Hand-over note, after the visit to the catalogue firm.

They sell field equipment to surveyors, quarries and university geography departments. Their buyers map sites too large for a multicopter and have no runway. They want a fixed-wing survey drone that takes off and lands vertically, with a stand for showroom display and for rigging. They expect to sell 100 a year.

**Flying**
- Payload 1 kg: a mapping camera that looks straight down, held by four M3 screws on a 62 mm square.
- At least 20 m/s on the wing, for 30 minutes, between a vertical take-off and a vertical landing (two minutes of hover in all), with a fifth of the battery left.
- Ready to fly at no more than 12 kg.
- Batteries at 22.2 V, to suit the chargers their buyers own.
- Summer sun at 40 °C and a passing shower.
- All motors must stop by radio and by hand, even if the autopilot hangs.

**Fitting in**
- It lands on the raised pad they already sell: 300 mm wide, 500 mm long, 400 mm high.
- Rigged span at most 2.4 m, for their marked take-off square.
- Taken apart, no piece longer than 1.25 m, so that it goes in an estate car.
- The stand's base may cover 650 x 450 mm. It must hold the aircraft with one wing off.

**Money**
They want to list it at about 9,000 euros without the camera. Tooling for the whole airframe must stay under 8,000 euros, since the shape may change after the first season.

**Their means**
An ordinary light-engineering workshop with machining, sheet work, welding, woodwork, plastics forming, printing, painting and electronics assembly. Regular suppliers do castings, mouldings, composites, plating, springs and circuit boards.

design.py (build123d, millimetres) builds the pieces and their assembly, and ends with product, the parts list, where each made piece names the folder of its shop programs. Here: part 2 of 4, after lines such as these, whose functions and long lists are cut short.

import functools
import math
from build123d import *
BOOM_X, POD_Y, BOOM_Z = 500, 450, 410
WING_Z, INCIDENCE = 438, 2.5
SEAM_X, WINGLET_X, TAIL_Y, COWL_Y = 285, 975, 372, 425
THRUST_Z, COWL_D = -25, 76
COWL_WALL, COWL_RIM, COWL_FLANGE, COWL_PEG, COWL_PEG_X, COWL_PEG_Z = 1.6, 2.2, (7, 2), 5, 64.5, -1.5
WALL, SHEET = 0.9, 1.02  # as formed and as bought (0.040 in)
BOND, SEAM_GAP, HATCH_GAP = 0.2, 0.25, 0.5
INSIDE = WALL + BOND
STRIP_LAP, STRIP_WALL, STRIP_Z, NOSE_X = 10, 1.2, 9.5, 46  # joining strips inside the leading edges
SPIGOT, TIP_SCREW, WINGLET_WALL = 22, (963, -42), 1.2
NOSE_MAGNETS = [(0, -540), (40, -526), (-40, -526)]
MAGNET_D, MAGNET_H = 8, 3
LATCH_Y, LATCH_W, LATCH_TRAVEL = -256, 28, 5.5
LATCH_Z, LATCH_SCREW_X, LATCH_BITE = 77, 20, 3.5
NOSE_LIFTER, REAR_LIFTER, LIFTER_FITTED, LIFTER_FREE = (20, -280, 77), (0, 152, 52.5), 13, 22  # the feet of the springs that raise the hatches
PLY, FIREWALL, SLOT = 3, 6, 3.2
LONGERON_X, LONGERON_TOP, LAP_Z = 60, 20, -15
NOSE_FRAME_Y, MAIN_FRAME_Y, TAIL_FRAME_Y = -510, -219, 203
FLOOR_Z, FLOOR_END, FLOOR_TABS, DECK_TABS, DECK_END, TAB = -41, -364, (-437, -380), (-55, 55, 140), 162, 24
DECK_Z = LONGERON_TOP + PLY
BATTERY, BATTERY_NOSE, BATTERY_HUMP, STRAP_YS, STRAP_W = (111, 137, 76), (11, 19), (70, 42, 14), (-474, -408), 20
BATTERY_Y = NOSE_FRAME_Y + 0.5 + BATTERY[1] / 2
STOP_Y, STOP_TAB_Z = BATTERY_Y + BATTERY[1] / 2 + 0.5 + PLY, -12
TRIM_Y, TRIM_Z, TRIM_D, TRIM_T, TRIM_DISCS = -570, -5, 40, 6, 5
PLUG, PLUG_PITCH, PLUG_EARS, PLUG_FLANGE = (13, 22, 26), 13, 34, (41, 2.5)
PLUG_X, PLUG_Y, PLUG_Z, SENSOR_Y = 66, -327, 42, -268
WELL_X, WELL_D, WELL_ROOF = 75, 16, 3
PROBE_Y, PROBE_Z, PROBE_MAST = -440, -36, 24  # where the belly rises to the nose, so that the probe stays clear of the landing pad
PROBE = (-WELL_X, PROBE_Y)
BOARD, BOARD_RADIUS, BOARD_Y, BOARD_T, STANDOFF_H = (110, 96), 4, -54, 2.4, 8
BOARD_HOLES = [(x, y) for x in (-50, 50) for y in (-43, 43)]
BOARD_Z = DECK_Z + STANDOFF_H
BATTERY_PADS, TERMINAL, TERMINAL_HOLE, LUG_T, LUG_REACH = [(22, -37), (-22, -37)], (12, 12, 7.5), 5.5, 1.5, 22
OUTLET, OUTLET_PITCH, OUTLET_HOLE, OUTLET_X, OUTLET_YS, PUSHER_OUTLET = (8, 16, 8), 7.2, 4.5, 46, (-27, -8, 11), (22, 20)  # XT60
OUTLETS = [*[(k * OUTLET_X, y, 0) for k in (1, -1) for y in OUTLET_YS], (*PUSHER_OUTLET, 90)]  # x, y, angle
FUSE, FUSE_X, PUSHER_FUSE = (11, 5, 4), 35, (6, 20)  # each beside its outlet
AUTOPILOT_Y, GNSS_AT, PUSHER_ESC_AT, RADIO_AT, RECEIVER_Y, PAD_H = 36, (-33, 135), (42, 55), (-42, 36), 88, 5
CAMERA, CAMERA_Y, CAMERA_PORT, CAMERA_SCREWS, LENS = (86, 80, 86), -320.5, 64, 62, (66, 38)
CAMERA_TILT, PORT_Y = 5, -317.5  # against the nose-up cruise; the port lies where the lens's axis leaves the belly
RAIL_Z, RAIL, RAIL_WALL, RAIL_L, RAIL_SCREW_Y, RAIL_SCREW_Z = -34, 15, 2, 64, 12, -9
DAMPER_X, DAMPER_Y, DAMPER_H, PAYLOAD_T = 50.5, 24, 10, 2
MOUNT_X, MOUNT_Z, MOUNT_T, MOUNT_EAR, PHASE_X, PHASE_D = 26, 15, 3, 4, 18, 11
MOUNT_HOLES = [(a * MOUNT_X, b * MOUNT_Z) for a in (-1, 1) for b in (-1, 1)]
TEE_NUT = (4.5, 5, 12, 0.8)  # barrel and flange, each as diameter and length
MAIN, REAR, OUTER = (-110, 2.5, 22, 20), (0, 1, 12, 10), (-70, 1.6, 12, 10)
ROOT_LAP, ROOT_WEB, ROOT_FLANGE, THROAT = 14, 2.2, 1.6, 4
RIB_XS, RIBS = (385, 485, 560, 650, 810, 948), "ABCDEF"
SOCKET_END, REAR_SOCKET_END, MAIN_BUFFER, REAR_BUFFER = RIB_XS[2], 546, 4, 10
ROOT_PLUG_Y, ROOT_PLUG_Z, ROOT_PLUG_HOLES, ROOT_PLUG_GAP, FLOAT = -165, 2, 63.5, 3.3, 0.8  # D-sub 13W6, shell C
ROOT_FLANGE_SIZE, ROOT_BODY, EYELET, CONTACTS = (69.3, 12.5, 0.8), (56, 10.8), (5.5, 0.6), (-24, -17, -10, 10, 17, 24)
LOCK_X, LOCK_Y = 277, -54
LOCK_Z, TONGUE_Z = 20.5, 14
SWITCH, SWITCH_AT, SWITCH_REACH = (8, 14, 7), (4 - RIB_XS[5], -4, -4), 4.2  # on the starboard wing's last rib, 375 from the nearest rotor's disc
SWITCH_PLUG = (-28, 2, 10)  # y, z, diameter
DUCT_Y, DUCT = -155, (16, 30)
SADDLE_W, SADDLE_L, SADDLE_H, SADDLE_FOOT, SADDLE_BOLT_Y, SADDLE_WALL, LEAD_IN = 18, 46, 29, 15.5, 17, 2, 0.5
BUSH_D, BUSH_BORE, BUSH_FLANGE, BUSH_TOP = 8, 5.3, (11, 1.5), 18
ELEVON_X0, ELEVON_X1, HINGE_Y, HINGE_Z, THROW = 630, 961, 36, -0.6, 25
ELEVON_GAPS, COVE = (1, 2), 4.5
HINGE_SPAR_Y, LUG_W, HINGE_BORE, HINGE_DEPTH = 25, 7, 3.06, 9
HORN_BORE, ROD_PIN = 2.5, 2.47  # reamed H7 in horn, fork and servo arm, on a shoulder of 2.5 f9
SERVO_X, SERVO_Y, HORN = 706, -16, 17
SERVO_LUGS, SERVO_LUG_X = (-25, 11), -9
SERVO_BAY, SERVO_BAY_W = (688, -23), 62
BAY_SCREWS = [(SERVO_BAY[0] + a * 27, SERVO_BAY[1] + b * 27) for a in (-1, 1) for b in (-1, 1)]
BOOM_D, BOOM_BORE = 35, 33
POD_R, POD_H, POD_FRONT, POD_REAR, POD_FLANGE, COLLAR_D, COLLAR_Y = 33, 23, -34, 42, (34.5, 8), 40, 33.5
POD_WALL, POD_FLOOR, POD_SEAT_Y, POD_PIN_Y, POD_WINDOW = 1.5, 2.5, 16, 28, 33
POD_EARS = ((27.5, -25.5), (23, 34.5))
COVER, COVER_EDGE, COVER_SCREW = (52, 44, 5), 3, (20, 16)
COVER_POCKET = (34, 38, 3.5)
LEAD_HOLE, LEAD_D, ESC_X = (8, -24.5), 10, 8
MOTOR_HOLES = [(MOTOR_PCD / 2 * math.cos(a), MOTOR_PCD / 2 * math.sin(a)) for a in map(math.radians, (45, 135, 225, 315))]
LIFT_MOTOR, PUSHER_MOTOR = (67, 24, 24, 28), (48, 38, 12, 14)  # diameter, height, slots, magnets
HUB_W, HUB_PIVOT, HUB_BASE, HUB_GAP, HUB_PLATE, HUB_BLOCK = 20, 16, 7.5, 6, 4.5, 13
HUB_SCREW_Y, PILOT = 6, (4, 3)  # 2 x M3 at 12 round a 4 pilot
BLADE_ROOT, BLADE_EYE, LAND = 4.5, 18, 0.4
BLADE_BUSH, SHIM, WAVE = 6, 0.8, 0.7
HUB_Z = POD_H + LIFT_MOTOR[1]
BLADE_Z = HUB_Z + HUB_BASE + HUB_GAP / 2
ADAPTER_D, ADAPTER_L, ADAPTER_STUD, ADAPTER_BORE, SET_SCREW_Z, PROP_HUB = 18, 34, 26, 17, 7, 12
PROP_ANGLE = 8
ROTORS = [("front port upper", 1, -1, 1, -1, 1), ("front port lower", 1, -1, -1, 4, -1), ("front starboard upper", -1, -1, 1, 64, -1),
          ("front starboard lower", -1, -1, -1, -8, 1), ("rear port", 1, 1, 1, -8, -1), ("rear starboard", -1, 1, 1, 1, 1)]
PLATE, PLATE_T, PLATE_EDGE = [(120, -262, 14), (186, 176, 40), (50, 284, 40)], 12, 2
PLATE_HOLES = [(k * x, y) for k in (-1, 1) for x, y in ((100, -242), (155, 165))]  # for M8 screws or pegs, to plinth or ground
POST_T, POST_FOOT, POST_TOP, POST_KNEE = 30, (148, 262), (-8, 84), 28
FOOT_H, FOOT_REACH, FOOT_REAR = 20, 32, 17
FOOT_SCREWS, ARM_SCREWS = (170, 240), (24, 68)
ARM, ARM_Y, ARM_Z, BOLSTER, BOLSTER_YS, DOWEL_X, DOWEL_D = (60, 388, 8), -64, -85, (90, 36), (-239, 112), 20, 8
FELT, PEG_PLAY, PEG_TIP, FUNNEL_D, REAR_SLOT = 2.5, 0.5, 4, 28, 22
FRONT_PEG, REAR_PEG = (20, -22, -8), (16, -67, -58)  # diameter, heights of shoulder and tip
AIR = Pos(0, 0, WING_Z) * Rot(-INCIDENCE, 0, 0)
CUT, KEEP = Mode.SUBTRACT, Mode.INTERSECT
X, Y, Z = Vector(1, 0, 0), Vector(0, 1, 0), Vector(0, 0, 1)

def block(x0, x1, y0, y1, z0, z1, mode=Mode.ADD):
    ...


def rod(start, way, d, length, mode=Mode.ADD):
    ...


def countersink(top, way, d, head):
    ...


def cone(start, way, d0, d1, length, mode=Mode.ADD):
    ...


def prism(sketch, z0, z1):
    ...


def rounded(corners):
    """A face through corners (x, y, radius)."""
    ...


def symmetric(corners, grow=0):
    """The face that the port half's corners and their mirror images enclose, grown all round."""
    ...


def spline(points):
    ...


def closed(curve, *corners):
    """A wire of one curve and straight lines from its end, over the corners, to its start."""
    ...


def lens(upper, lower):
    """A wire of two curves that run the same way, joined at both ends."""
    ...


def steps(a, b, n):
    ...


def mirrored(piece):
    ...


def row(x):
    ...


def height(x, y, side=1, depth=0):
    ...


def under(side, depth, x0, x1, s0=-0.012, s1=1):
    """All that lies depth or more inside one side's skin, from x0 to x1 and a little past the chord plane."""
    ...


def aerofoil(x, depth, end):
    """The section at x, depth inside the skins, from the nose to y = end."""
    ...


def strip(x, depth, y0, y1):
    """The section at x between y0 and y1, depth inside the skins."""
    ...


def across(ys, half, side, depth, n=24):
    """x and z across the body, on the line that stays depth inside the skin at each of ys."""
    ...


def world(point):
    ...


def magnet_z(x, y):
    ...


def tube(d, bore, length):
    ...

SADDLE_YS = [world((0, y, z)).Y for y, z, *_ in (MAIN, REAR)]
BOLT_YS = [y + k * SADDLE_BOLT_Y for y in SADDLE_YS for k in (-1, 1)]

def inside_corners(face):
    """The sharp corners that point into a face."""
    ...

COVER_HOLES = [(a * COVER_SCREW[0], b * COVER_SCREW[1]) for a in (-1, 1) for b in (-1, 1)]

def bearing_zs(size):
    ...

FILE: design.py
# Stand

def make_stand_plate():
    with BuildPart() as p:
        extrude(symmetric(PLATE), PLATE_T, dir=Z)
        fillet(p.edges().group_by(Axis.Z)[-1], PLATE_EDGE)
        for y in FOOT_SCREWS:
            rod((0, y, 0), Z, 9, PLATE_T, CUT)
            countersink((0, y, 0), Z, 9, 18)
        for x, y in PLATE_HOLES:
            rod((x, y, 0), Z, 9, PLATE_T, CUT)
    return p.part


def post_outline():
    front, rear = (world((0, y, ARM_Z)) - Z * PLATE_T for y in POST_TOP)
    return rounded([(POST_FOOT[0], 0, 0), (POST_FOOT[1], 0, 0), (POST_FOOT[1], POST_KNEE, 25), (rear.Y, rear.Z, 0), (front.Y, front.Z, 0), (POST_FOOT[0], POST_KNEE, 25)])


POST_HOLES = [(p.Y, p.Z - PLATE_T, POST_T / 2) for p in (world((0, y, ARM_Z)) for y in ARM_SCREWS)]


def make_stand_post():
    """Drawn lying: x is the stand's y, and y its height."""
    with BuildPart() as p:
        extrude(post_outline(), POST_T, dir=Z)
        for x in FOOT_SCREWS:
            rod((x, 0, POST_T / 2), Y, 8, 21, CUT)
        for at in POST_HOLES:
            rod(at, -Y.rotate(Axis.Z, -INCIDENCE), 8, 20, CUT)
    return p.part


def make_stand_foot():
    """The cove between post and plate."""
    length = POST_FOOT[1] - POST_FOOT[0]
    with BuildPart() as p:
        for angle in steps(10, 86, 7):
            out, rear = (1.4 + reach * (1 - math.sin(math.radians(angle))) for reach in (FOOT_REACH, FOOT_REAR))
            with BuildSketch(Plane.XY.offset(1 + FOOT_H * (1 - math.cos(math.radians(angle))))):
                add(symmetric([(POST_T / 2 + out, -length / 2 - out, out + 0.3), (POST_T / 2 + out, length / 2 + rear, rear + 0.3)]))
        loft()
        extrude(p.faces().sort_by(Axis.Z)[0], amount=p.part.bounding_box().min.Z)
        block(-POST_T / 2 - BOND, POST_T / 2 + BOND, -length / 2 - BOND, length / 2 + BOND, 0, 2 * FOOT_H, CUT)
    return p.part


def arm_outline():
    with BuildSketch() as s:
        with Locations((0, ARM_Y)):
            RectangleRounded(*ARM[:2], 10)
        with Locations([(0, y) for y in (*ARM_SCREWS, BOLSTER_YS[0])]):
            Circle(4.5, mode=CUT)
        with Locations([(x, y) for y in BOLSTER_YS for x in (-DOWEL_X, DOWEL_X)]):
            Circle(DOWEL_D / 2 + BOND, mode=CUT)
    return s.sketch


def make_stand_arm():
    with BuildPart() as p:
        extrude(arm_outline(), ARM[2])
        for y in ARM_SCREWS:
            countersink((0, y, ARM[2]), -Z, 9, 18)
        countersink((0, BOLSTER_YS[0], 0), Z, 9, 18)
    return p.part


def belly(depth):
    return under(-1, depth, depth - BOLSTER[0] / 2 - 14, BOLSTER[0] / 2 + 14 - depth, 0.45, 0.95)


def bolster_felt(y, peg):
    with BuildPart() as p:
        block(2 - BOLSTER[0] / 2, BOLSTER[0] / 2 - 2, y + 2 - BOLSTER[1] / 2, y - 2 + BOLSTER[1] / 2, ARM_Z, -30)
        add(belly(-FELT), mode=KEEP)
        add(belly(0), mode=CUT)
        rod((0, y, ARM_Z), Z, peg[0] + 1, 40, CUT)
    return p.part


ARM_TOP = ARM_Z + ARM[2]
PEG_L, PEG_THREAD = FRONT_PEG[2] - ARM_TOP, 19


def bolster(y):
    """A cradle shaped to the belly"""
    with BuildPart() as p:
        with BuildSketch(Plane.XY.offset(ARM_TOP)):
            with Locations((0, y)):
                RectangleRounded(*BOLSTER, 5)
        extrude(amount=30)
        add(belly(-FELT), mode=CUT)
        for x in (-DOWEL_X, DOWEL_X):
            rod((x, y, ARM_TOP), -Z, DOWEL_D, ARM[2] - 2)
            cone((x, y, ARM_Z + 2), -Z, DOWEL_D, DOWEL_D - 2, 1)
    return p.part


def make_front_bolster():
    with BuildPart() as p:
        add(bolster(BOLSTER_YS[0]))
        rod((0, BOLSTER_YS[0], ARM_TOP), Z, FRONT_PEG[0] + PEG_PLAY, 30, CUT)
    return p.part


def make_rear_bolster():
    """Its coned peg finds a slot in the belly from 6 aside, and keeps the aircraft from turning."""
    (d, shoulder, tip), y = REAR_PEG, BOLSTER_YS[1]
    with BuildPart() as p:
        add(bolster(y))
        rod((0, y, ARM_TOP), Z, d, shoulder - ARM_TOP)
        cone((0, y, shoulder), Z, d, PEG_TIP, tip - shoulder)
    return p.part


def make_stand_peg():
    """Finds its socket from 12 aside and stands 40 deep in it, which holds the aircraft upright with one wing off (9 N m)"""
    d, shoulder, tip = FRONT_PEG
    with BuildPart() as p:
        rod((0, 0, 0), Z, d, shoulder - ARM_TOP)
        cone((0, 0, shoulder - ARM_TOP), Z, d, PEG_TIP, tip - shoulder)
        rod((0, 0, 0), Z, 8, PEG_THREAD, CUT)
    return p.part


def make_peg_socket():
    """A funnel and a tube for the stand's front peg, bonded to the belly and up the main bulkhead"""
    y, bore, top, back = BOLSTER_YS[0], FRONT_PEG[0] + PEG_PLAY, FRONT_PEG[1] + 2, MAIN_FRAME_Y - PLY - BOND
    mouth = round(height(0, y, -1, INSIDE), 1)
    with BuildPart() as p:
        block(-FUNNEL_D, FUNNEL_D, y - FUNNEL_D / 2 - 6, back, ARM_Z, mouth + 3)
        block(-FUNNEL_D, FUNNEL_D, back - 2, back, ARM_Z, top)
        block(-bore / 3, bore / 3, y, back, ARM_Z, top)
        rod((0, y, ARM_Z), Z, bore + 5, top - ARM_Z)
        cone((0, y, mouth + 3), Z, FUNNEL_D + 2, bore + 4, 5)
        add(belly(INSIDE), mode=KEEP)
        rod((0, y, ARM_Z), Z, bore, 80, CUT)
        cone((0, y, mouth - 1), Z, FUNNEL_D + 1, bore, 7, CUT)
    return p.part


def make_peg_cup():
    """Lines the slot for the stand's rear peg, and drains the hull"""
    y, bore = BOLSTER_YS[1], REAR_PEG[0] + PEG_PLAY
    mouth = round(height(0, y, -1, INSIDE), 1)

    def slot(grow, top):
        with BuildSketch() as s:
            with Locations((0, y)):
                SlotOverall(REAR_SLOT + 2 * grow, bore + 2 * grow, rotation=90)
        return prism(s.sketch, ARM_Z, top)
    with BuildPart() as p:
        add([slot(9, mouth + 2.5), slot(4, mouth + 8)])
        add(belly(WALL + BOND / 2), mode=KEEP)
        add(slot(0, 0), mode=CUT)
        block(-1.5, 1.5, y - REAR_SLOT, y + REAR_SLOT, ARM_Z, mouth + 3, CUT)
    return p.part



INSIDE_X = LONGERON_X - PLY / 2
FIREWALL_Y = TAIL_Y - FIREWALL
VIEW = Pos(0, CAMERA_Y, RAIL_Z) * Rot(CAMERA_TILT, 0, 0)  # midway between the rails, tilted with them and the camera
RAIL_SCREWS = [(p.Y, p.Z) for p in ((VIEW * Pos(0, k * RAIL_SCREW_Y, RAIL_SCREW_Z)).position for k in (-1, 1))]


def cut_out(places, width, high, radius=0):
    """Openings in the sketch that is being drawn."""
    with Locations(places):
        if radius * 2 == width == high:
            Circle(radius, mode=CUT)
        elif radius:
            RectangleRounded(width, high, radius, mode=CUT)
        else:
            Rectangle(width, high, mode=CUT)


def holes(places, d):
    cut_out(places, d, d, d / 2)


def flat(sketch, thickness):
    with BuildPart() as p:
        extrude(sketch, thickness, dir=Z)
    return p.part


def make_longeron():
    keel = [(y, height(INSIDE_X + PLY, y, -1, INSIDE)) for y in steps(NOSE_FRAME_Y - 12, FIREWALL_Y, 40)]
    with BuildSketch() as s:
        add(Face(closed(spline(keel), (FIREWALL_Y, 5), (300, LONGERON_TOP), (-470, LONGERON_TOP), (NOSE_FRAME_Y + 6, 8), (NOSE_FRAME_Y - 12, 8))))
        with Locations([(y, LONGERON_TOP) for y in DECK_TABS]):
            Rectangle(TAB, 2 * PLY)
        cut_out([(y - PLY / 2, LAP_Z + 25) for y in (NOSE_FRAME_Y, MAIN_FRAME_Y, TAIL_FRAME_Y)], SLOT, 50)
        cut_out([(y, FLOOR_Z + PLY / 2) for y in FLOOR_TABS], TAB + BOND, SLOT)
        for y, z, d, _ in (MAIN, REAR):
            holes([(y, z)], d + BOND)
        holes(RAIL_SCREWS, 3.4)
        cut_out([(STOP_Y - PLY / 2, STOP_TAB_Z)], SLOT, TAB + BOND)
        cut_out([(-464, -12), (-410, -12)], 44, 30, 10)
        cut_out([(-330, -12)], 56, 32, 10)
        cut_out([(-262, -24)], 56, 56, 14)
        cut_out([(-168, -22), (-52, -22), (56, -22), (147, -22)], 78, 62, 16)
        cut_out([(248, -20)], 68, 58, 16)
        cut_out([(322, -16)], 60, 40, 14)
    return flat(s.sketch, PLY)


def bulkhead(y, half, thickness=PLY, bond=BOND):
    return Face(lens(*[across([y - thickness, y], half, side, WALL + bond, max(half // 7, 12)) for side in (1, -1)]))


def lap_slots():
    cut_out([(-LONGERON_X, LAP_Z - 40), (LONGERON_X, LAP_Z - 40)], SLOT, 80)


def make_nose_bulkhead():
    with BuildSketch() as s:
        add(Face(closed(spline(across([NOSE_FRAME_Y - PLY], 68, -1, INSIDE, 12)), (68, 6), (-68, 6))))
        lap_slots()
        cut_out([(0, TRIM_Z + 10)], TRIM_D + 4, TRIM_D + 24, TRIM_D / 2)
    return flat(s.sketch, PLY)


def make_main_bulkhead():
    with BuildSketch() as s:
        add(bulkhead(MAIN_FRAME_Y, SEAM_X - ROOT_LAP - 1))
        lap_slots()
        cut_out([(0, 32)], 92, 80, 14)
        for k in (-1, 1):
            cut_out([(k * (PLUG_X + 2), PLUG_Z)], 24, 28, 8)
            for x, d in ((100, 44), (150, 34), (195, 24), (235, 16)):
                holes([(k * x, -2 if x < 120 else 1)], d)
    return flat(s.sketch, PLY)


def make_tail_bulkhead():
    with BuildSketch() as s:
        add(bulkhead(TAIL_FRAME_Y, 136))
        lap_slots()
        cut_out([(0, -22)], 90, 62, 14)
        cut_out([(0, 36)], 110, 20, 8)
        holes([(-88, -6), (88, -6)], 32)
    return flat(s.sketch, PLY)


def make_firewall():
    with BuildSketch() as s:
        add(bulkhead(TAIL_Y, 68, FIREWALL, BOND / 4))
        cut_out([(k * (COWL_PEG_X + COWL_PEG), COWL_PEG_Z) for k in (-1, 1)], 3 * COWL_PEG + BOND, COWL_PEG + BOND, COWL_PEG / 2)
        holes([(x, z + THRUST_Z) for x, z in MOUNT_HOLES], TEE_NUT[0])
        holes([(x, THRUST_Z) for x in (-PHASE_X, 0, PHASE_X)], PHASE_D + 1)
        cut_out([(0, 14)], 68, 22, 9)
    return flat(s.sketch, FIREWALL)


def mount_outline():
    with BuildSketch() as s:
        RectangleRounded(2 * (MOUNT_X + MOUNT_EAR), 2 * (MOUNT_Z + MOUNT_EAR), MOUNT_EAR)
        holes(MOUNT_HOLES, 3.4)
        holes(MOTOR_HOLES, 4.5)
        holes([(x, 0) for x in (-PHASE_X, 0, PHASE_X)], PHASE_D)
    return s.sketch


def make_pusher_mount():
    """Its screws are reached through the gap round the motor, and it comes out with the motor through the cowl's ring."""
    with BuildPart() as p:
        extrude(mount_outline(), MOUNT_T)
        for x, y in MOTOR_HOLES:
            countersink((x, y, 0), Z, 4.5, 9)
    return p.part


def make_battery_floor():
    front = NOSE_FRAME_Y + BOND
    with BuildSketch() as s:
        add(symmetric([(BATTERY[0] / 2 - BATTERY_NOSE[0], front, 0), (INSIDE_X, front + 24, 0), (INSIDE_X, FLOOR_END, 0)]))
        with Locations([(0, y) for y in FLOOR_TABS]):
            Rectangle(2 * (INSIDE_X + PLY), TAB)
        cut_out([(k * INSIDE_X, y) for k in (-1, 1) for y in STRAP_YS], 2 * SLOT, STRAP_W + 2)
        cut_out([(0, BATTERY_Y)], 56, 84, 14)
    return flat(s.sketch, PLY)


def make_battery_stop():
    """Stands on the floor behind the pack, so that the balance stays as set."""
    with BuildSketch() as s:
        with Locations((0, FLOOR_Z + PLY)):
            Rectangle(2 * INSIDE_X, 44, align=(Align.CENTER, Align.MIN))
        with Locations((0, STOP_TAB_Z)):
            Rectangle(2 * (INSIDE_X + PLY), TAB)
        cut_out([(0, -16)], 84, 22, 8)
    return flat(s.sketch, PLY)


def make_avionics_deck():
    front, rear = BOARD_Y - BOARD[1] / 2 - 4, DECK_END
    with BuildSketch() as s:
        with Locations((0, (front + rear) / 2)):
            RectangleRounded(2 * LONGERON_X + 14, rear - front, 4)
        cut_out([(k * LONGERON_X, y) for k in (-1, 1) for y in DECK_TABS], SLOT, TAB + BOND)
        holes([(x, y + BOARD_Y) for x, y in BOARD_HOLES], 3.4)
        cut_out([(0, BOARD_Y)], 86, 78, 10)
        cut_out([(24, 128)], 48, 44, 10)
    return flat(s.sketch, PLY)


PANEL_Y, SHELF_Z = PLUG_Y + PLUG_FLANGE[1], PLUG_Z - PLUG[2] / 2 - 0.3


def make_plug_shelf():
    """The battery socket's flange is screwed to its front. The socket stands on edge, with a finger's room on both sides."""
    inner, x0, x1 = INSIDE_X + PLY, PLUG_X - PLUG[0] / 2 - 2.5, PLUG_X + PLUG[0] / 2 + 2.5
    with BuildPart() as p:
        block(x0, x1, PANEL_Y, SENSOR_Y + 15, SHELF_Z - 2, SHELF_Z)
        block(inner, inner + 2, PANEL_Y, SENSOR_Y + 15, 6, SHELF_Z)
        block(x0, x1, PANEL_Y, PANEL_Y + 8, LONGERON_TOP, PLUG_Z + PLUG_FLANGE[0] / 2)
        with BuildSketch(Plane.YZ.offset(x1)):  # gusset
            Polygon((PANEL_Y, SHELF_Z), (PANEL_Y + 34, SHELF_Z), (PANEL_Y + 8, PLUG_Z + PLUG[2] / 2), (PANEL_Y, PLUG_Z + PLUG[2] / 2), align=None)
        extrude(amount=-2)
        block(PLUG_X - PLUG[0] / 2 - 0.3, PLUG_X + PLUG[0] / 2 + 0.3, PANEL_Y, PANEL_Y + 8, SHELF_Z, PLUG_Z + PLUG[2] / 2 + 0.3, CUT)
        for k in (-1, 1):
            rod((PLUG_X, PANEL_Y, PLUG_Z + k * PLUG_EARS / 2), Y, 2.3, 8, CUT)
    return p.part


def well(y, z):
    with BuildPart() as p:
        rod((WELL_X, y, z + WELL_ROOF), -Z, WELL_D + 7, 25)
        add(under(-1, WALL + BOND / 2, WELL_X - 20, WELL_X + 20, 0.12, 0.55), mode=KEEP)
        rod((WELL_X, y, z), -Z, WELL_D, 25, CUT)
        rod((WELL_X, y, z), Z, 7.3, WELL_ROOF, CUT)
    return p.part


def make_probe_well():
    return mirrored(well(PROBE_Y, PROBE_Z))


def make_payload_rail():
    with BuildPart() as p:
        block(-RAIL, 0, -RAIL_L / 2, RAIL_L / 2, -RAIL_WALL, 0)
        block(-RAIL_WALL, 0, -RAIL_L / 2, RAIL_L / 2, -RAIL, 0)
        for k in (-1, 1):
            rod((0, k * RAIL_SCREW_Y, RAIL_SCREW_Z), -X, 3.4, RAIL_WALL, CUT)
            rod((DAMPER_X - INSIDE_X, k * DAMPER_Y, 0), -Z, 3.4, RAIL_WALL, CUT)
    return p.part


DAMPERS = [(a * DAMPER_X, b * DAMPER_Y) for a in (1, -1) for b in (-1, 1)]
CAMERA_HOLES = [(a * CAMERA_SCREWS / 2, b * CAMERA_SCREWS / 2) for a in (1, -1) for b in (-1, 1)]


def make_payload_plate():
    with BuildSketch() as s:
        RectangleRounded(2 * DAMPER_X + 12, CAMERA[1], 5)
        holes([(0, 0)], LENS[0] + 2)
        holes(DAMPERS + CAMERA_HOLES, 3.4)
    return flat(s.sketch, PAYLOAD_T)


def outlet_pads(x, y, angle):
    """The plus and the minus pad of an outlet."""
    return [(x + k * OUTLET_PITCH / 2, y) if angle else (x, y + k * OUTLET_PITCH / 2) for k in (-1, 1)]


def make_power_board():
    with BuildSketch() as s:
        RectangleRounded(*BOARD, BOARD_RADIUS)
        holes(BOARD_HOLES, 3.2)
        holes(BATTERY_PADS, TERMINAL_HOLE)
        holes([pad for outlet in OUTLETS for pad in outlet_pads(*outlet)], OUTLET_HOLE)
    return flat(s.sketch, BOARD_T)


# Wing structure

def root_rib(way):
    """The rib on the body's side of the seam (way -1) or on the wing's (1), with the seat of the root plug.
    The screws clamp the plug's eyelets, on which it floats; funnels lead the joiners into their sockets from 3 aside."""
    def at(depth):
        return SEAM_X + way * depth

    def box(d0, d1, y, half_y, z0, z1, mode=Mode.ADD):
        block(*sorted((at(d0), at(d1))), y - half_y, y + half_y, z0, z1, mode)
    long, high = (size / 2 + FLOAT for size in ROOT_FLANGE_SIZE[:2])
    seat, ears = ROOT_PLUG_GAP + ROOT_FLANGE_SIZE[2] + EYELET[1], [ROOT_PLUG_Y + k * ROOT_PLUG_HOLES / 2 for k in (-1, 1)]
    with BuildPart() as p:
        add(Solid.make_loft([aerofoil(at(d), INSIDE, 62) for d in steps(0, ROOT_LAP, 2)]))
        add(Solid.make_loft([strip(at(d), INSIDE + ROOT_FLANGE, -232, 36) for d in steps(ROOT_WEB, ROOT_LAP + 1, 2)]), mode=CUT)
        box(1, seat + 2, ROOT_PLUG_Y, long + 2, ROOT_PLUG_Z - high - 2, ROOT_PLUG_Z + high + 2)
        for y in ears:
            rod((at(seat), y, ROOT_PLUG_Z), X * way, 5, ROOT_LAP - seat - 0.5)
        box(0, seat, ROOT_PLUG_Y, long, ROOT_PLUG_Z - high, ROOT_PLUG_Z + high, CUT)
        box(0, ROOT_LAP, ROOT_PLUG_Y, ROOT_BODY[0] / 2 + FLOAT, ROOT_PLUG_Z - ROOT_BODY[1] / 2 - FLOAT, ROOT_PLUG_Z + ROOT_BODY[1] / 2 + FLOAT, CUT)
        for y in ears:
            rod((at(0), y, ROOT_PLUG_Z), X * way, 1.8, ROOT_LAP, CUT)
        for y, z, d, bore in (MAIN, REAR):
            rod((at(1), y, z), X * way, d + 4.6, ROOT_LAP - 2)
            rod((at(THROAT), y, z), X * way, d + BOND, ROOT_LAP, CUT)
            cone((at(0), y, z), X * way, bore + 5, bore + 0.4, THROAT - 1, CUT)
            rod((at(0), y, z), X * way, bore + 0.4, THROAT, CUT)
        # The third hole seats the arming switch's socket in the body's rib; the wing's rib slides over the plug
        for y, z, d in ((-220, 1, 14), (-80, 2, 24), (*SWITCH_PLUG[:2], 22 if way > 0 else SWITCH_PLUG[2] + BOND), (22, 0, 14)):
            rod((at(0), y, z), X * way, d, 7, CUT)
    return p.part


@functools.cache
def make_body_rib_port():
    with BuildPart() as boss:
        block(LOCK_X - 9, SEAM_X - 1, LOCK_Y - 10, LOCK_Y + 10, TONGUE_Z - 11, 30)
        add(under(1, INSIDE + 0.1, LOCK_X - 15, SEAM_X + 5, 0.6, 0.9), mode=KEEP)
    with BuildPart() as p:
        add(root_rib(-1))
        add(boss.part)
        block(LOCK_X - 6.5, SEAM_X, LOCK_Y - 6.3, LOCK_Y + 6.3, TONGUE_Z - 8.4, TONGUE_Z, CUT)
        rod((LOCK_X, LOCK_Y, TONGUE_Z), Z, 4.4, 10, CUT)
        rod((LOCK_X, LOCK_Y, LOCK_Z), Z, 9.1, 5, CUT)
        countersink((LOCK_X, LOCK_Y, LOCK_Z), -Z, 4.4, 9.1)
    return p.part


@functools.cache
def make_wing_rib_port():
    with BuildPart() as p:
        add(root_rib(1))
        block(LOCK_X - 6, SEAM_X + 6, LOCK_Y - 6, LOCK_Y + 6, TONGUE_Z - 8, TONGUE_Z)
        chamfer(p.faces().sort_by(Axis.X)[0].edges(), 1)
        rod((LOCK_X, LOCK_Y, TONGUE_Z), -Z, 5, 8, CUT)
    return p.part


def make_body_rib_starboard():
    return mirrored(make_body_rib_port())


def make_wing_rib_starboard():
    return mirrored(make_wing_rib_port())


SERVO_LEAD_YS = (-140, SERVO_Y - 14)


def rib(index):
    x = RIB_XS[index]
    outline = Plane.YZ.offset(x + PLY).to_local_coords(aerofoil(x + PLY, INSIDE, HINGE_SPAR_Y - BOND if x > ELEVON_X0 else 58))
    with BuildSketch() as s:
        add(Face(outline))
        if index not in (3, 5):  # a joining strip runs past its nose
            cut_out([(row(x + PLY)[1], 0)], 2 * (STRIP_LAP + 0.5), 40)
        for y, z, d, _ in (MAIN, REAR, OUTER) if x < SOCKET_END else (OUTER,):
            holes([(y, z)], d + BOND)
        if x < BOOM_X:
            cut_out([(DUCT_Y, 2)], 36, 16, 6)
        elif x < ELEVON_X0:
            holes([(SERVO_LEAD_YS[0], 2)], 10)
        cut_out([(SERVO_LEAD_YS[1] - 4, 1.5)], 36, 12 if x < SERVO_X else 8, 3.5)
    return flat(s.sketch, PLY)


def make_rib_a():
    return rib(0)


def make_rib_b():
    return rib(1)


def make_rib_c():
    return rib(2)


def make_rib_d():
    return rib(3)


def make_rib_e():
    return rib(4)


def make_rib_f():
    return rib(5)


def saddle_height(spar):
    return world((0, *spar[:2])).Z - BOOM_Z


def saddle_outline(spar):
    with BuildSketch() as s:
        with Locations((0, SADDLE_H)):
            Rectangle(SADDLE_L, SADDLE_H - SADDLE_FOOT, align=(Align.CENTER, Align.MAX))
        with Locations((0, saddle_height(spar))):
            Circle(spar[2] / 2 + SADDLE_WALL)
        fillet(inside_corners(s.face()), 3.2)
    return s.sketch


def saddle(spar):
    """Bonded round a spar socket; the boom lies in its cove. Drawn lying: x is the aircraft's y, and y its height over the boom."""
    with BuildPart() as p:
        extrude(saddle_outline(spar), SADDLE_W / 2, both=True)
        rod((0, saddle_height(spar), -SADDLE_W), Z, spar[2] + BOND, 2 * SADDLE_W, CUT)
        for k in (-1, 1):
            countersink((0, saddle_height(spar), k * SADDLE_W / 2), -k * Z, spar[2] + BOND, spar[2] + BOND + 2 * LEAD_IN)
        rod((-SADDLE_L, 0, 0), X, BOOM_D, 2 * SADDLE_L, CUT)
        for x in (-SADDLE_BOLT_Y, SADDLE_BOLT_Y):
            rod((x, 0, 0), Y, BUSH_D + 0.5, BUSH_TOP, CUT)
            rod((x, 0, 0), Y, 5, SADDLE_H + 3, CUT)
    return p.part


def make_front_saddle():
    return saddle(MAIN)


def make_rear_saddle():
    return saddle(REAR)


BUSH_L = BOOM_D / 2 + BUSH_TOP + BUSH_FLANGE[1]


def make_boom_bush():
    """Bonded through the boom, so that its bolt can't crush the tube."""
    with BuildPart() as p:
        rod((0, 0, 0), Z, BUSH_FLANGE[0], BUSH_FLANGE[1])
        rod((0, 0, 0), Z, BUSH_D, BUSH_L)
        chamfer(p.edges().group_by(Axis.Z)[-1], 0.3)
        rod((0, 0, 0), Z, BUSH_BORE, BUSH_L, CUT)
    return p.part


@functools.cache
def make_cable_duct_port():
    def oval(grow, z0, z1):
        with BuildSketch() as s:
            with Locations((BOOM_X, DUCT_Y)):
                SlotOverall(DUCT[1] + 2 * grow, DUCT[0] + 2 * grow, rotation=90)
        return prism(s.sketch, z0, z1)
    with BuildPart() as p:
        add(oval(3.5, -15, -8.5))
        add(under(-1, INSIDE, BOOM_X - 30, BOOM_X + 30, 0.2, 0.6), mode=KEEP)
        add(oval(1.5, -20, -8.5))
        add(oval(0, -21, 0), mode=CUT)
    return p.part


def make_cable_duct_starboard():
    return mirrored(make_cable_duct_port())


# The headed inner pin is bonded in the elevon and locates it on the inner lug. The outer end floats on a plain pin that is bonded
# in its bush, so the elevon may come out 2 longer or shorter, or grow in the sun
HINGE_PIN, INNER_PIN_L, OUTER_PIN_L, HINGE_BUSH, LUG_GAP = 3, 16, 20, (4, 3.1), 0.3
LUG_XS = (ELEVON_X0 - LUG_GAP - LUG_W, ELEVON_X1 + ELEVON_GAPS[1] + LUG_GAP)
HINGE_ENDS = (LUG_XS[0], LUG_XS[1] + LUG_W)


def make_hinge_spar():
    with BuildSketch() as s:
        Polygon(*[(x, height(x, HINGE_SPAR_Y + PLY, side, WALL + BOND / 2)) for side in (-1, 1) for x in HINGE_ENDS[::-side]], align=None)
    return flat(s.sketch, PLY)


def hinge_lug(x):
    """Fills the wing behind the spar, from x outward. Drawn lying: x is the aircraft's y, and y its height."""
    with BuildSketch() as s:
        add(Face(Plane.YZ.offset(x + LUG_W).to_local_coords(strip(x + LUG_W, INSIDE, HINGE_SPAR_Y + PLY, HINGE_Y + 7))))
        holes([(HINGE_Y, HINGE_Z)], HINGE_BUSH[0] + BOND)
    return flat(s.sketch, LUG_W)


def make_inner_lug():
    return hinge_lug(LUG_XS[0])


def make_outer_lug():
    return hinge_lug(LUG_XS[1])


def bay(grow, radius):
    with BuildSketch() as s:
        with Locations(SERVO_BAY):
            RectangleRounded(SERVO_BAY_W + 2 * grow, SERVO_BAY_W + 2 * grow, radius)
    return prism(s.sketch, -20, 0)


def bay_skin(depth):
    return under(-1, depth, SERVO_BAY[0] - 45 - depth, SERVO_BAY[0] + 45 + depth, 0.55 - depth / 500, 0.92 + depth / 500)


def bay_seat(x, y):
    return round(height(x, y, -1) - 0.4, 1)

@functools.cache
def make_servo_frame_port():
    with BuildPart() as p:
        add(bay(3.5, 6) - bay(-7.5, 1))
        add(bay_skin(INSIDE), mode=KEEP)
        add(bay_skin(3.5), mode=CUT)
        for x, y in BAY_SCREWS:
            rod((x, y, bay_seat(x, y) + 2.6), Z, 6, 5)
            rod((x, y, -20), Z, 1.8, 20, CUT)
    return p.part


@functools.cache
def make_servo_cover_port():
    face = SERVO_X + SERVO_LUG_X - 1.5
    with BuildPart() as p:
        add(bay(0, 4))
        add(bay_skin(0), mode=KEEP)
        add(bay_skin(INSIDE - 0.03), mode=CUT)
        for x, y in BAY_SCREWS:
            rod((x, y, bay_seat(x, y)), Z, 6, 0.9)
            rod((x, y, -20), Z, 2.5, 20, CUT)
        for lug, way in zip(SERVO_LUGS, (-1, 1)):
            y = SERVO_Y + lug
            block(face - 7, face, *sorted((y - way * 2.8, y + way * 2.8)), height(face, y, -1, 0.6), HINGE_Z + 3.5)
            rod((face, y, HINGE_Z), -X, 1.8, 7, CUT)
        block(SERVO_X - 2.5, SERVO_X + 2.5, SERVO_Y - 10, SERVO_Y + 10, -20, 0, CUT)
    return p.part


def make_servo_frame_starboard():
    return mirrored(make_servo_frame_port())


def make_servo_cover_starboard():
    return mirrored(make_servo_cover_port())


ROD_L, FORK_W, ROD_THREAD = HINGE_Y - SERVO_Y, 8, (2, 4)


def make_pushrod():
    with BuildPart() as p:
        with BuildSketch(Plane.YZ):
            with Locations((0, 0), (ROD_L, 0)):
                Circle(3)
            with Locations((ROD_L / 2, 0)):
                Rectangle(ROD_L, 5)
        extrude(amount=FORK_W / 2, both=True)
        for y in (0, ROD_L):
            block(-1.5, 1.5, y - 8, y + 8, -4, 4, CUT)
            rod((-FORK_W, y, 0), X, HORN_BORE, 2 * FORK_W, CUT)
    return p.part


# Bought units

def case(size, radius=2):
    """A housing that stands on z = 0."""
    with BuildPart() as p:
        with BuildSketch():
            RectangleRounded(*size[:2], radius)
        extrude(amount=size[2])
    return p.part


AUTOPILOT, RECEIVER, RADIO, GNSS, SENSOR, PUSHER_ESC, ESC = (39, 54, 16), (18, 30, 8), (26, 50, 11), (48, 14), (14, 26, 11), (30, 66, 14), (15, 32, 6)


def make_servo_case():
    with BuildPart() as p:
        block(-38, -3, -22, 8, -5, 5)
        block(SERVO_LUG_X - 1.5, SERVO_LUG_X, SERVO_LUGS[0] - 3, SERVO_LUGS[1] + 3, -4, 4)
        for y in SERVO_LUGS:
            rod((SERVO_LUG_X, y, 0), -X, 2.4, 2, CUT)
        rod((-3, 0, 0), -X, 5, 5, CUT)
    return p.part


def make_servo_output():
    with BuildPart() as p:
        with BuildSketch(Plane.YZ):
            Polygon((-3.5, 0), (-2.6, -HORN), (2.6, -HORN), (3.5, 0), align=None)
            Circle(3.5)
            with Locations((0, -HORN)):
                Circle(2.6)
                Circle(HORN_BORE / 2, mode=CUT)
        extrude(amount=1.25, both=True)
        rod((0, 0, 0), -X, 4.94, 7.95)
    return p.part


def xt60(male, pins=0):
    """Stands on z = 0 and mates upward; the live half has the sleeves, the other one the pins in a shroud. pins: length of its solder pins."""
    width, length, high = OUTLET
    poles = [(0, k * OUTLET_PITCH / 2) for k in (-1, 1)]
    with BuildSketch() as nose:  # keyed by its two cut corners
        grow = 0.05 if male else 0
        add(symmetric([(3.1, -7, 0), (3.1, 5, 0), (1.5, 7, 0)], grow))
    with BuildPart() as p:
        add(case((width, length, 2 * high if male else high), 1))
        add(prism(nose.sketch, high + 0.4 * male, high + 7.6 + 0.4 * male), mode=CUT if male else Mode.ADD)
        for x, y in poles:
            rod((x, y, high), Z, 3.5, 7 if male else 7.6, Mode.ADD if male else CUT)
            if pins:
                rod((x, y, 0), -Z, OUTLET_HOLE - 0.2, pins)
    return p.part


def make_lift_controller():
    with BuildPart() as p:
        add(case(ESC, 1.5))
        block(-4, 4, 10, 14, ESC[2], 16.5)
        add(Pos(0, 0, ESC[2]) * xt60(True))
    return p.part


def make_terminal():
    with BuildPart() as p:
        add(case(TERMINAL, 1))
        rod((0, 0, 0), -Z, TERMINAL_HOLE - 0.1, BOARD_T + 0.5)
        rod((0, 0, 0.3), Z, 5, TERMINAL[2], CUT)
    return p.part


def make_cable_lug():
    with BuildPart() as p:
        rod((0, 0, 0), Z, 11, LUG_T)
        block(-4, 4, -10, 0, 0, LUG_T)
        rod((0, -9, 4), -Y, 8.5, LUG_REACH - 9)
        rod((0, 0, 0), Z, 5.3, LUG_T, CUT)
    return p.part


def root_plug(male):
    """D-sub 13W6: the flange's front lies at z = 0 and the contacts point up. Its floating eyelets are drawn as part of the flange"""
    (length, width, thick), (eye, collar) = ROOT_FLANGE_SIZE, EYELET
    with BuildPart() as p:
        block(-length / 2, length / 2, -width / 2, width / 2, -thick, 0)
        block(-ROOT_BODY[0] / 2, ROOT_BODY[0] / 2, -ROOT_BODY[1] / 2, ROOT_BODY[1] / 2, -6, -thick)
        for x in (-ROOT_PLUG_HOLES / 2, ROOT_PLUG_HOLES / 2):
            rod((x, 0, collar), -Z, eye, thick + 2 * collar)
            rod((x, 0, collar), -Z, 2.4, thick + 2 * collar, CUT)
        for x in CONTACTS:
            rod((x, 0, -6), -Z, 5, 8)
        block(-6, 6, -3, 3, -14, -6)
        with BuildSketch():
            RectangleRounded(*((56.3, 9.2, 3) if male else (54.8, 7.9, 2.4)))
            if male:
                RectangleRounded(55.1, 8.1, 2.4, mode=CUT)
            else:
                holes([(x, 0) for x in CONTACTS], 3.7)
        extrude(amount=6.2)
        for x in CONTACTS if male else ():
            rod((x, 0, 0), Z, 3.6, 5.5)
    return p.part


def make_battery():
    """Thirty upright 21700 cells in seven rows of four and five; fuse and protection board lie in the hump."""
    (x, y), (dx, dy) = (v / 2 for v in BATTERY[:2]), BATTERY_NOSE
    with BuildPart() as p:
        extrude(symmetric([(x - dx, -y, 10), (x, dy - y, 10), (x, y, 10)]), BATTERY[2], dir=Z)
        fillet(p.edges().group_by(Axis.Z)[-1], 3)
        add(Pos(0, 0, BATTERY[2]) * case(BATTERY_HUMP, 5))
    return p.part


def make_strap():
    with BuildPart() as p:
        with BuildSketch(Plane.XZ):
            with Locations((0, (BATTERY[2] - PLY) / 2)):
                RectangleRounded(BATTERY[0] + 3, BATTERY[2] + PLY + 3, 1.6)
                Rectangle(BATTERY[0], BATTERY[2] + PLY, mode=CUT)
        extrude(amount=STRAP_W / 2, both=True)
    return p.part


def make_battery_socket():
    """The aircraft's half, dead when unplugged: two pins sunk in a keyed shroud."""
    width, length, high = PLUG
    with BuildPart() as p:
        block(-width / 2, width / 2, 0, length, -high / 2, high / 2)
        block(-width / 2, width / 2, 0, PLUG_FLANGE[1], -PLUG_FLANGE[0] / 2, PLUG_FLANGE[0] / 2)
        for k, d in ((-1, 11), (1, 10)):
            rod((0, 0, k * PLUG_PITCH / 2), Y, d, 11.2, CUT)
            rod((0, 2, k * PLUG_PITCH / 2), Y, 8, 10)
            rod((0, 0, k * PLUG_EARS / 2), Y, 3.2, PLUG_FLANGE[1], CUT)
    return p.part


def make_battery_plug():
    """The pack's half, always live: two sleeves sunk in their insulation."""
    width, length, high = PLUG
    with BuildPart() as p:
        block(-width / 2, width / 2, -length, 0, -high / 2, high / 2)
        for k, d in ((-1, 10.9), (1, 9.9)):
            rod((0, 0, k * PLUG_PITCH / 2), Y, d, 11)
            rod((0, 1, k * PLUG_PITCH / 2), Y, 8, 10, CUT)
    return p.part


def make_arming_switch():
    """Its side is bonded to the rib, and its button points down through the skin."""
    with BuildPart() as p:
        add(case(SWITCH, 0.5))
        rod((0, 0, 0), -Z, 4, SWITCH_REACH)
    return p.part


def make_switch_socket():
    """The origin is where its flange bears on the rib."""
    with BuildPart() as p:
        rod((0, 0, 0), Z, SWITCH_PLUG[2] + 4, 1.5)
        rod((0, 0, 0), -Z, SWITCH_PLUG[2], 12)
        rod((0, 0, 1.5), -Z, 6, 9.5, CUT)
    return p.part


def make_switch_plug():
    with BuildPart() as p:
        rod((0, 0, 1.5), Z, SWITCH_PLUG[2], 12)
        rod((0, 0, 1.5), -Z, 6, 9)
    return p.part


def make_gnss():
    with BuildPart() as p:
        rod((0, 0, 0), Z, *GNSS)
        fillet(p.edges().group_by(Axis.Z)[-1], 4)
    return p.part


def make_airspeed_probe():
    """The origin is the shoulder under its threaded stem."""
    with BuildPart() as p:
        rod((0, 0, 0), Z, 7, 8)
        rod((0, 0, 0), -Z, 11, PROBE_MAST)
        rod((0, 0, 4 - PROBE_MAST), -Y, 4, 42)
        rod((0, -42, 4 - PROBE_MAST), Y, 1.5, 20, CUT)
    return p.part


def make_camera():
    with BuildPart() as p:
        add(case(CAMERA, 4))
        rod((0, 0, 0), -Z, *LENS)
        rod((0, 0, -LENS[1]), Z, LENS[0] - 20, 2, CUT)
        for x, y in CAMERA_HOLES:
            rod((x, y, 0), Z, 3, 6, CUT)
    return p.part


def make_damper():
    with BuildPart() as p:
        rod((0, 0, 0), Z, 10, DAMPER_H)
        rod((0, 0, 0), Z, 3, 4.7, CUT)
        rod((0, 0, DAMPER_H), -Z, 3, 4.7, CUT)
    return p.part


def hexagon(across_flats, high, bore, collar=0):
    with BuildPart() as p:
        with BuildSketch():
            RegularPolygon(across_flats / 2, 6, major_radius=False)
        extrude(amount=high)
        if collar:
            rod((0, 0, high), Z, across_flats * 0.9, collar)
        rod((0, 0, 0), Z, bore, high + collar, CUT)
    return p.part


def pin(d, length):
    with BuildPart() as p:
        rod((0, 0, 0), Z, d, length)
        chamfer(p.edges().filter_by(GeomType.CIRCLE), min(d / 10, 0.3))
    return p.part


def make_inner_pin():
    with BuildPart() as p:
        add(pin(HINGE_PIN, INNER_PIN_L))
        rod((0, 0, 0), -Z, 5, 1)
    return p.part


def make_rod_screw():
    """The linkage turns on its ground shoulder, and the nut tightens on that without pinching the fork."""
    with BuildPart() as p:
        add(screw("cap", ROD_THREAD[0], FORK_W + ROD_THREAD[1]))
        rod((0, 0, 0), -Z, ROD_PIN, FORK_W)
    return p.part


def joiner(d, bore, length):
    with BuildPart() as p:
        add(tube(d, bore, length))
        chamfer([e for e in p.edges().filter_by(GeomType.CIRCLE) if e.radius > (d + bore) / 4], 0.7)
    return p.part


def make_grommet():
    with BuildPart() as p:
        rod((0, 0, 0), Z, LEAD_D - 0.05, POD_FLOOR - 0.1)
        rod((0, 0, 0), -Z, LEAD_D + 2, 1)
        rod((0, 0, -1), Z, 8, POD_FLOOR + 1, CUT)
    return p.part


def insert(d, length):
    with BuildPart() as p:
        rod((0, 0, 0), -Z, d + 1, length)
        rod((0, 0, 0), -Z, d, length, CUT)
    return p.part


def make_tee_nut():
    barrel, length, flange, thick = TEE_NUT
    with BuildPart() as p:
        rod((0, 0, 0), Z, barrel, length)
        rod((0, 0, 0), -Z, flange, thick)
        rod((0, 0, -thick), Z, 3, length + thick, CUT)
    return p.part


def screw(kind, d, length):
    """A cap, button, countersunk, pan or set screw; the origin is where its head bears."""
    r = d / 2
    head, top = {"cap": ([(0.75 * d + 0.5, 0), (0.75 * d + 0.5, 0.9 * d), (0.65 * d + 0.5, d)], d),
                 "button": ([(0.95 * d, 0), (0.95 * d, 0.1 * d), (0.74 * d, 0.38 * d), (0.42 * d, 0.55 * d)], 0.55 * d),
                 "pan": ([(0.95 * d, 0), (0.95 * d, 0.48 * d), (0.63 * d, 0.83 * d)], 0.83 * d),
                 "countersunk": ([(1.12 * d, 0)], 0), "set": ([], 0)}[kind]
    neck, tip = -0.62 * d if kind == "countersunk" else 0, (0.2, 0.8 * d) if kind == "pan" else (0.38 * d, 0.12 * d)
    with BuildPart() as p:
        with BuildSketch(Plane.XZ):
            Polygon((0, -length), (tip[0], -length), (r, tip[1] - length), (r, neck), *head, (0, top), align=None)
        revolve(axis=Axis.Z)
        with BuildSketch(Plane.XY.offset(top)):
            RegularPolygon(d * (0.4 if kind == "cap" else 0.25 if kind == "set" else 0.31), 6, major_radius=False)
        extrude(amount=-0.42 * d, mode=CUT)
    return p.part


# Places of the copies. The first wing, boom and pod of each kind are the port ones

SIDES = {"port": 1, "starboard": -1}
FLIP, ALONG_X, ALONG_Y = Rot(0, 180, 0), Rot(0, 90, 0), Rot(-90, 0, 0)
UP, AFT = (world(v) - world((0, 0, 0)) for v in (Z, Y))


def air(x, y, z):
    return AIR * Pos(x, y, z)


def outward(k):
    return Rot(0, 90 * k, 0)


def both_wings(x, length, y=0, z=0):
    """Something that begins at x on the port wing and runs length outward, and its twin."""
    return [air(x, y, z), air(-x - length, y, z)]


BOOMS = [Pos(k * BOOM_X, 0, BOOM_Z) for k in (1, -1)]
PODS = [boom * Pos(0, end * POD_Y, 0) * Rot(0, 0, 90 + 90 * end) for boom in BOOMS for end in (-1, 1)]
HALVES = [pod * turn for pod in PODS for turn in (Pos(), FLIP)]
ROTOR_HALVES = [2 * (1 - k + (end > 0)) + (up < 0) for _, k, end, up, _, _ in ROTORS]
BASE_HALVES = [i for i in range(len(HALVES)) if i not in ROTOR_HALVES]
MOTORS = [HALVES[i] * Pos(0, 0, POD_H) for i in ROTOR_HALVES]
DISCS = [Pos(k * BOOM_X, end * POD_Y, BOOM_Z) * Rot(0, 0, angle) for _, k, end, _, angle, _ in ROTORS]
HUBS = [disc * (Pos() if r[3] > 0 else FLIP) * Pos(0, 0, HUB_Z) for disc, r in zip(DISCS, ROTORS)]
BLADE_RISE = HUB_GAP / 2 - SHIM - BLADE_ROOT / 2  # from the middle of the hub's gap to where the blade lies against its shim
BLADES = [[disc * Pos(0, 0, r[3] * BLADE_Z + BLADE_RISE) * Rot(0, 0, a) for a in (0, 180)] for disc, r in zip(DISCS, ROTORS)]
PIVOTS = [blade * Pos(HUB_PIVOT, 0, 0) for pair in BLADES for blade in pair]
HUB_TOP = HUB_BASE + HUB_GAP + HUB_PLATE
FRONT_FACE = Pos(0, POD_FRONT, 0) * Rot(90, 0, 0)
MOUNT = air(0, TAIL_Y, THRUST_Z) * ALONG_Y
PUSHER = MOUNT * Pos(0, 0, MOUNT_T)
SPINNER = PUSHER * Rot(0, 0, PROP_ANGLE)
ADAPTER_Z = PUSHER_MOTOR[1]
PROP_Z = ADAPTER_Z + ADAPTER_L
SERVOS = [air(SERVO_X, SERVO_Y, HINGE_Z), air(-SERVO_X, SERVO_Y, HINGE_Z) * FLIP]
ROOT_PLUGS = {way: [air(k * (SEAM_X + way * ROOT_PLUG_GAP), ROOT_PLUG_Y, ROOT_PLUG_Z) * outward(-k * way) * Rot(0, 0, 90) for k in (1, -1)] for way in (-1, 1)}
RAILS = [AIR * VIEW * Rot(0, 0, a) * Pos(INSIDE_X, 0, 0) for a in (0, 180)]
PAYLOAD = AIR * VIEW * Pos(0, 0, DAMPER_H)
SIGHT = (PAYLOAD * Pos(Z)).position - PAYLOAD.position  # up the camera's axis
MAGNETS = [(x, y, magnet_z(x, y)) for x, y in NOSE_MAGNETS]
BATTERY_Z = FLOOR_Z + PLY
BOARD_TOP = air(0, BOARD_Y, BOARD_Z + BOARD_T)
CONTROLLERS = [HALVES[i] * Pos(ESC_X, -COVER_POCKET[2], 0) * FRONT_FACE * FLIP for i in ROTOR_HALVES]
MATED = 3 * OUTLET[2]  # the length of a mated pair
BODY_SOCKET_L, WING_SOCKET_X = 2 * (SEAM_X - THROAT), SEAM_X + THROAT
WING_SOCKET_LS = (SOCKET_END - WING_SOCKET_X, REAR_SOCKET_END - WING_SOCKET_X)
OUTER_SPAR_L = WINGLET_X - RIB_XS[0]
ON_EDGE, ACROSS = Plane.YZ.location, Plane.XZ.location

PLACES = {
    "Stand screw": [*[Pos(0, y, 0) * FLIP for y in FOOT_SCREWS]],
    "Arm screw": [*[air(0, y, ARM_TOP) for y in ARM_SCREWS], air(0, BOLSTER_YS[0], ARM_Z) * FLIP],
    "Longeron": [at * ON_EDGE for at in both_wings(INSIDE_X, PLY)],
    "Payload rail": RAILS,
    "Rail screw": [rail * Pos(-RAIL_WALL, k * RAIL_SCREW_Y, RAIL_SCREW_Z) * outward(-1) for rail in RAILS for k in (-1, 1)],
    "Rail nut": [rail * Pos(PLY, k * RAIL_SCREW_Y, RAIL_SCREW_Z) * outward(1) for rail in RAILS for k in (-1, 1)],
    "Payload damper": [PAYLOAD * Pos(x, y, -DAMPER_H) for x, y in DAMPERS],
    "Payload screw": [*[PAYLOAD * Pos(x, y, 0) * FLIP for x, y in CAMERA_HOLES], *[PAYLOAD * Pos(x, y, PAYLOAD_T) for x, y in DAMPERS],
                      *[PAYLOAD * Pos(x, y, -DAMPER_H - RAIL_WALL) * FLIP for x, y in DAMPERS]],
    "Standoff": [air(x, y + BOARD_Y, DECK_Z) for x, y in BOARD_HOLES],
    "Board screw": [*[air(x, y + BOARD_Y, LONGERON_TOP) * FLIP for x, y in BOARD_HOLES], *[air(x, y + BOARD_Y, BOARD_Z + BOARD_T) for x, y in BOARD_HOLES]],
    "Battery terminal": [BOARD_TOP * Pos(x, y) for x, y in BATTERY_PADS],
    "Cable lug": [BOARD_TOP * Pos(x, y, TERMINAL[2]) for x, y in BATTERY_PADS],
    "Terminal screw": [BOARD_TOP * Pos(x, y, TERMINAL[2] + LUG_T) for x, y in BATTERY_PADS],
    "Outlet": [BOARD_TOP * Pos(x, y) * Rot(0, 0, -angle) for x, y, angle in OUTLETS],
    "Lift fuse": [BOARD_TOP * Pos(k * FUSE_X, y) for k in (1, -1) for y in OUTLET_YS],
    "Outlet plug": [BOARD_TOP * Pos(x, y, MATED) * Rot(0, 0, -angle) * FLIP for x, y, angle in OUTLETS],
    "Gel pad": [air(a * 13, AUTOPILOT_Y + b * 20, DECK_Z) for a in (-1, 1) for b in (-1, 1)],
    "Socket screw": [air(PLUG_X, PLUG_Y, PLUG_Z + k * PLUG_EARS / 2) * Rot(90, 0, 0) for k in (-1, 1)],
    "Trim disc": [air(0, TRIM_Y + n * TRIM_T, TRIM_Z) * ALONG_Y for n in range(TRIM_DISCS)],
    "Hatch spring": [air(*NOSE_LIFTER), air(*REAR_LIFTER)],
    "Battery strap": [air(0, y, BATTERY_Z) for y in STRAP_YS],
    "Frame magnet": [air(x, y, z - MAGNET_H) for x, y, z in MAGNETS],
    "Hatch magnet": [air(x, y, z) for x, y, z in MAGNETS],
    "Latch screw": [air(k * LATCH_SCREW_X, LATCH_Y, LATCH_Z - 2) * FLIP for k in (1, -1)],
    "Pusher bearing": [PUSHER * Pos(0, 0, z) for z in bearing_zs(PUSHER_MOTOR)],
    "Pusher screw": [MOUNT * Pos(x, y, 0) * FLIP for x, y in MOTOR_HOLES],
    "Mount screw": [PUSHER * Pos(x, y, 0) for x, y in MOUNT_HOLES],
    "Tee nut": [MOUNT * Pos(x, y, -FIREWALL) for x, y in MOUNT_HOLES],
    "Panel nut": [air(*PROBE, PROBE_Z + WELL_ROOF)],
    "Root socket": ROOT_PLUGS[-1],
    "Root plug": ROOT_PLUGS[1],
    "Plug screw": [plug * Pos(k * ROOT_PLUG_HOLES / 2, 0, EYELET[1]) for way in (-1, 1) for plug in ROOT_PLUGS[way] for k in (-1, 1)],
    "Lock insert": [air(k * LOCK_X, LOCK_Y, TONGUE_Z) for k in (1, -1)],
    "Lock screw": [air(k * LOCK_X, LOCK_Y, LOCK_Z) for k in (1, -1)],
    "Wing main socket": [at * ALONG_X for at in both_wings(WING_SOCKET_X, WING_SOCKET_LS[0], *MAIN[:2])],
    "Wing rear socket": [at * ALONG_X for at in both_wings(WING_SOCKET_X, WING_SOCKET_LS[1], *REAR[:2])],
    "Main buffer": [air(k * SOCKET_END, *MAIN[:2]) * outward(-k) for k in (1, -1)],
    "Rear buffer": [air(k * REAR_SOCKET_END, *REAR[:2]) * outward(-k) for k in (1, -1)],
    "Outer spar": [at * ALONG_X for at in both_wings(RIB_XS[0], OUTER_SPAR_L, *OUTER[:2])],
    **{f"Rib {letter}": [at * ON_EDGE for at in both_wings(x, PLY)] for letter, x in zip(RIBS, RIB_XS)},
    "Front saddle": [boom * Pos(0, SADDLE_YS[0], 0) * ON_EDGE for boom in BOOMS],
    "Rear saddle": [boom * Pos(0, SADDLE_YS[1], 0) * ON_EDGE for boom in BOOMS],
    "Hinge spar": [air(0, HINGE_SPAR_Y + PLY, 0) * ACROSS, air(0, HINGE_SPAR_Y, 0) * Rot(0, 0, 180) * ACROSS],
    **{name: [at * ON_EDGE for at in both_wings(x, LUG_W)] for name, x in zip(("Inner lug", "Outer lug"), LUG_XS)},
    "Hinge bush": [air(k * x, HINGE_Y, HINGE_Z) * outward(k) for k in (1, -1) for x in LUG_XS],
    "Inner pin": [air(k * (HINGE_ENDS[0] - BOND), HINGE_Y, HINGE_Z) * outward(k) for k in (1, -1)],
    "Outer pin": [air(k * (WINGLET_X - BOND), HINGE_Y, HINGE_Z) * outward(-k) for k in (1, -1)],
    "Winglet screw": [air(k * TIP_SCREW[0], TIP_SCREW[1], height(*TIP_SCREW, -1) - 0.07) * FLIP for k in (1, -1)],
    "Servo case": SERVOS,
    "Servo output": [SERVOS[0], SERVOS[1] * Rot(180, 0, 0)],
    "Servo screw": [servo * Pos(SERVO_LUG_X, y, 0) * outward(1) for servo in SERVOS for y in SERVO_LUGS],
    "Bay screw": [air(k * x, y, bay_seat(x, y)) * FLIP for k in (1, -1) for x, y in BAY_SCREWS],
    "Pushrod": [air(k * SERVO_X, SERVO_Y, HINGE_Z - HORN) for k in (1, -1)],
    **{name: [air(k * (SERVO_X + way * FORK_W / 2), y, HINGE_Z - HORN) * outward(k * way) for k in (1, -1) for y in (SERVO_Y, HINGE_Y)] for name, way in (("Rod screw", 1), ("Rod nut", -1))},
    "Boom": BOOMS,
    "Boom bush": [boom * Pos(0, y, BUSH_TOP - BUSH_L) for boom in BOOMS for y in BOLT_YS],
    "Boom bolt": [boom * Pos(0, y, BUSH_TOP - BUSH_L) * FLIP for boom in BOOMS for y in BOLT_YS],
    "Pod half": [HALVES[i] for i in ROTOR_HALVES],
    "Pod base": [HALVES[i] for i in BASE_HALVES],
    "Clamp cap": [HALVES[i] * Pos(0, POD_REAR, 0) * ACROSS for i in BASE_HALVES],
    "Ear insert": [HALVES[i] * Pos(-POD_EARS[0][0], POD_EARS[0][1], 0) * FLIP for i in BASE_HALVES],
    "Ear washer": [HALVES[i] * Pos(*POD_EARS[0], POD_H) for i in BASE_HALVES],
    "Base insert": [HALVES[i] * FRONT_FACE * Pos(k * COVER_SCREW[0], COVER_SCREW[1], 0) for i in BASE_HALVES for k in (-1, 1)],
    "Pod pin": [pod * Pos(0, POD_PIN_Y, -20) for pod in PODS],
    "Ear screw": [half * Pos(*POD_EARS[0], POD_H + (0.5 if i in BASE_HALVES else 0)) for i, half in enumerate(HALVES)],
    "Clamp screw": [half * Pos(*POD_EARS[1], POD_FLANGE[1]) for half in HALVES],
    "Motor screw": [motor * Pos(x, y, -POD_FLOOR) * FLIP for motor in MOTORS for x, y in MOTOR_HOLES],
    "Pod cover": [pod * FRONT_FACE for pod in PODS],
    "Cover screw": [pod * FRONT_FACE * Pos(x, y, COVER[2]) for pod in PODS for x, y in COVER_HOLES],
    "Grommet": [HALVES[i] * Pos(*LEAD_HOLE, POD_H - POD_FLOOR) for i in ROTOR_HALVES],
    "Lift controller": CONTROLLERS,
    "Controller plug": [controller * Pos(0, 0, ESC[2] + MATED) * FLIP for controller in CONTROLLERS],
    "Lift motor base": MOTORS,
    "Lift motor stator": MOTORS,
    "Lift motor bearing": [motor * Pos(0, 0, z) for motor in MOTORS for z in bearing_zs(LIFT_MOTOR)],
    "Lift motor bell": [hub * Pos(0, 0, -LIFT_MOTOR[1]) for hub in HUBS],
    "Hub base": HUBS,
    "Hub plate": [hub * Pos(0, 0, HUB_BASE + HUB_GAP) for hub in HUBS],
    "Hub screw": [hub * Pos(0, k * HUB_SCREW_Y, HUB_TOP) for hub in HUBS for k in (-1, 1)],
    "Blade bolt": [hub * Pos(k * HUB_PIVOT, 0, HUB_TOP) for hub in HUBS for k in (-1, 1)],
    "Blade bush": [hub * Pos(k * HUB_PIVOT, 0, HUB_BASE) for hub in HUBS for k in (-1, 1)],
    "Blade shim": [pivot * Pos(0, 0, BLADE_ROOT / 2) for pivot in PIVOTS],  # over the blade, where it takes the thrust
    "Blade spring": [pivot * Pos(0, 0, -BLADE_ROOT / 2 - WAVE) for pivot in PIVOTS],
    **{name: [blade for pair, r in zip(BLADES, ROTORS) if r[5] == sense for blade in pair] for name, sense in (("Blade CCW", 1), ("Blade CW", -1))},
}


def copies(name, piece):
    return [place * piece for place in PLACES[name]]


def nth(name, index=0, each=1):
    """The names of the index-th run of each copies of a piece."""
    return [f"{name}-{index * each + k + 1}" for k in range(each)]


def every(name):
    return nth(name, 0, len(PLACES.get(name, [AIR])))
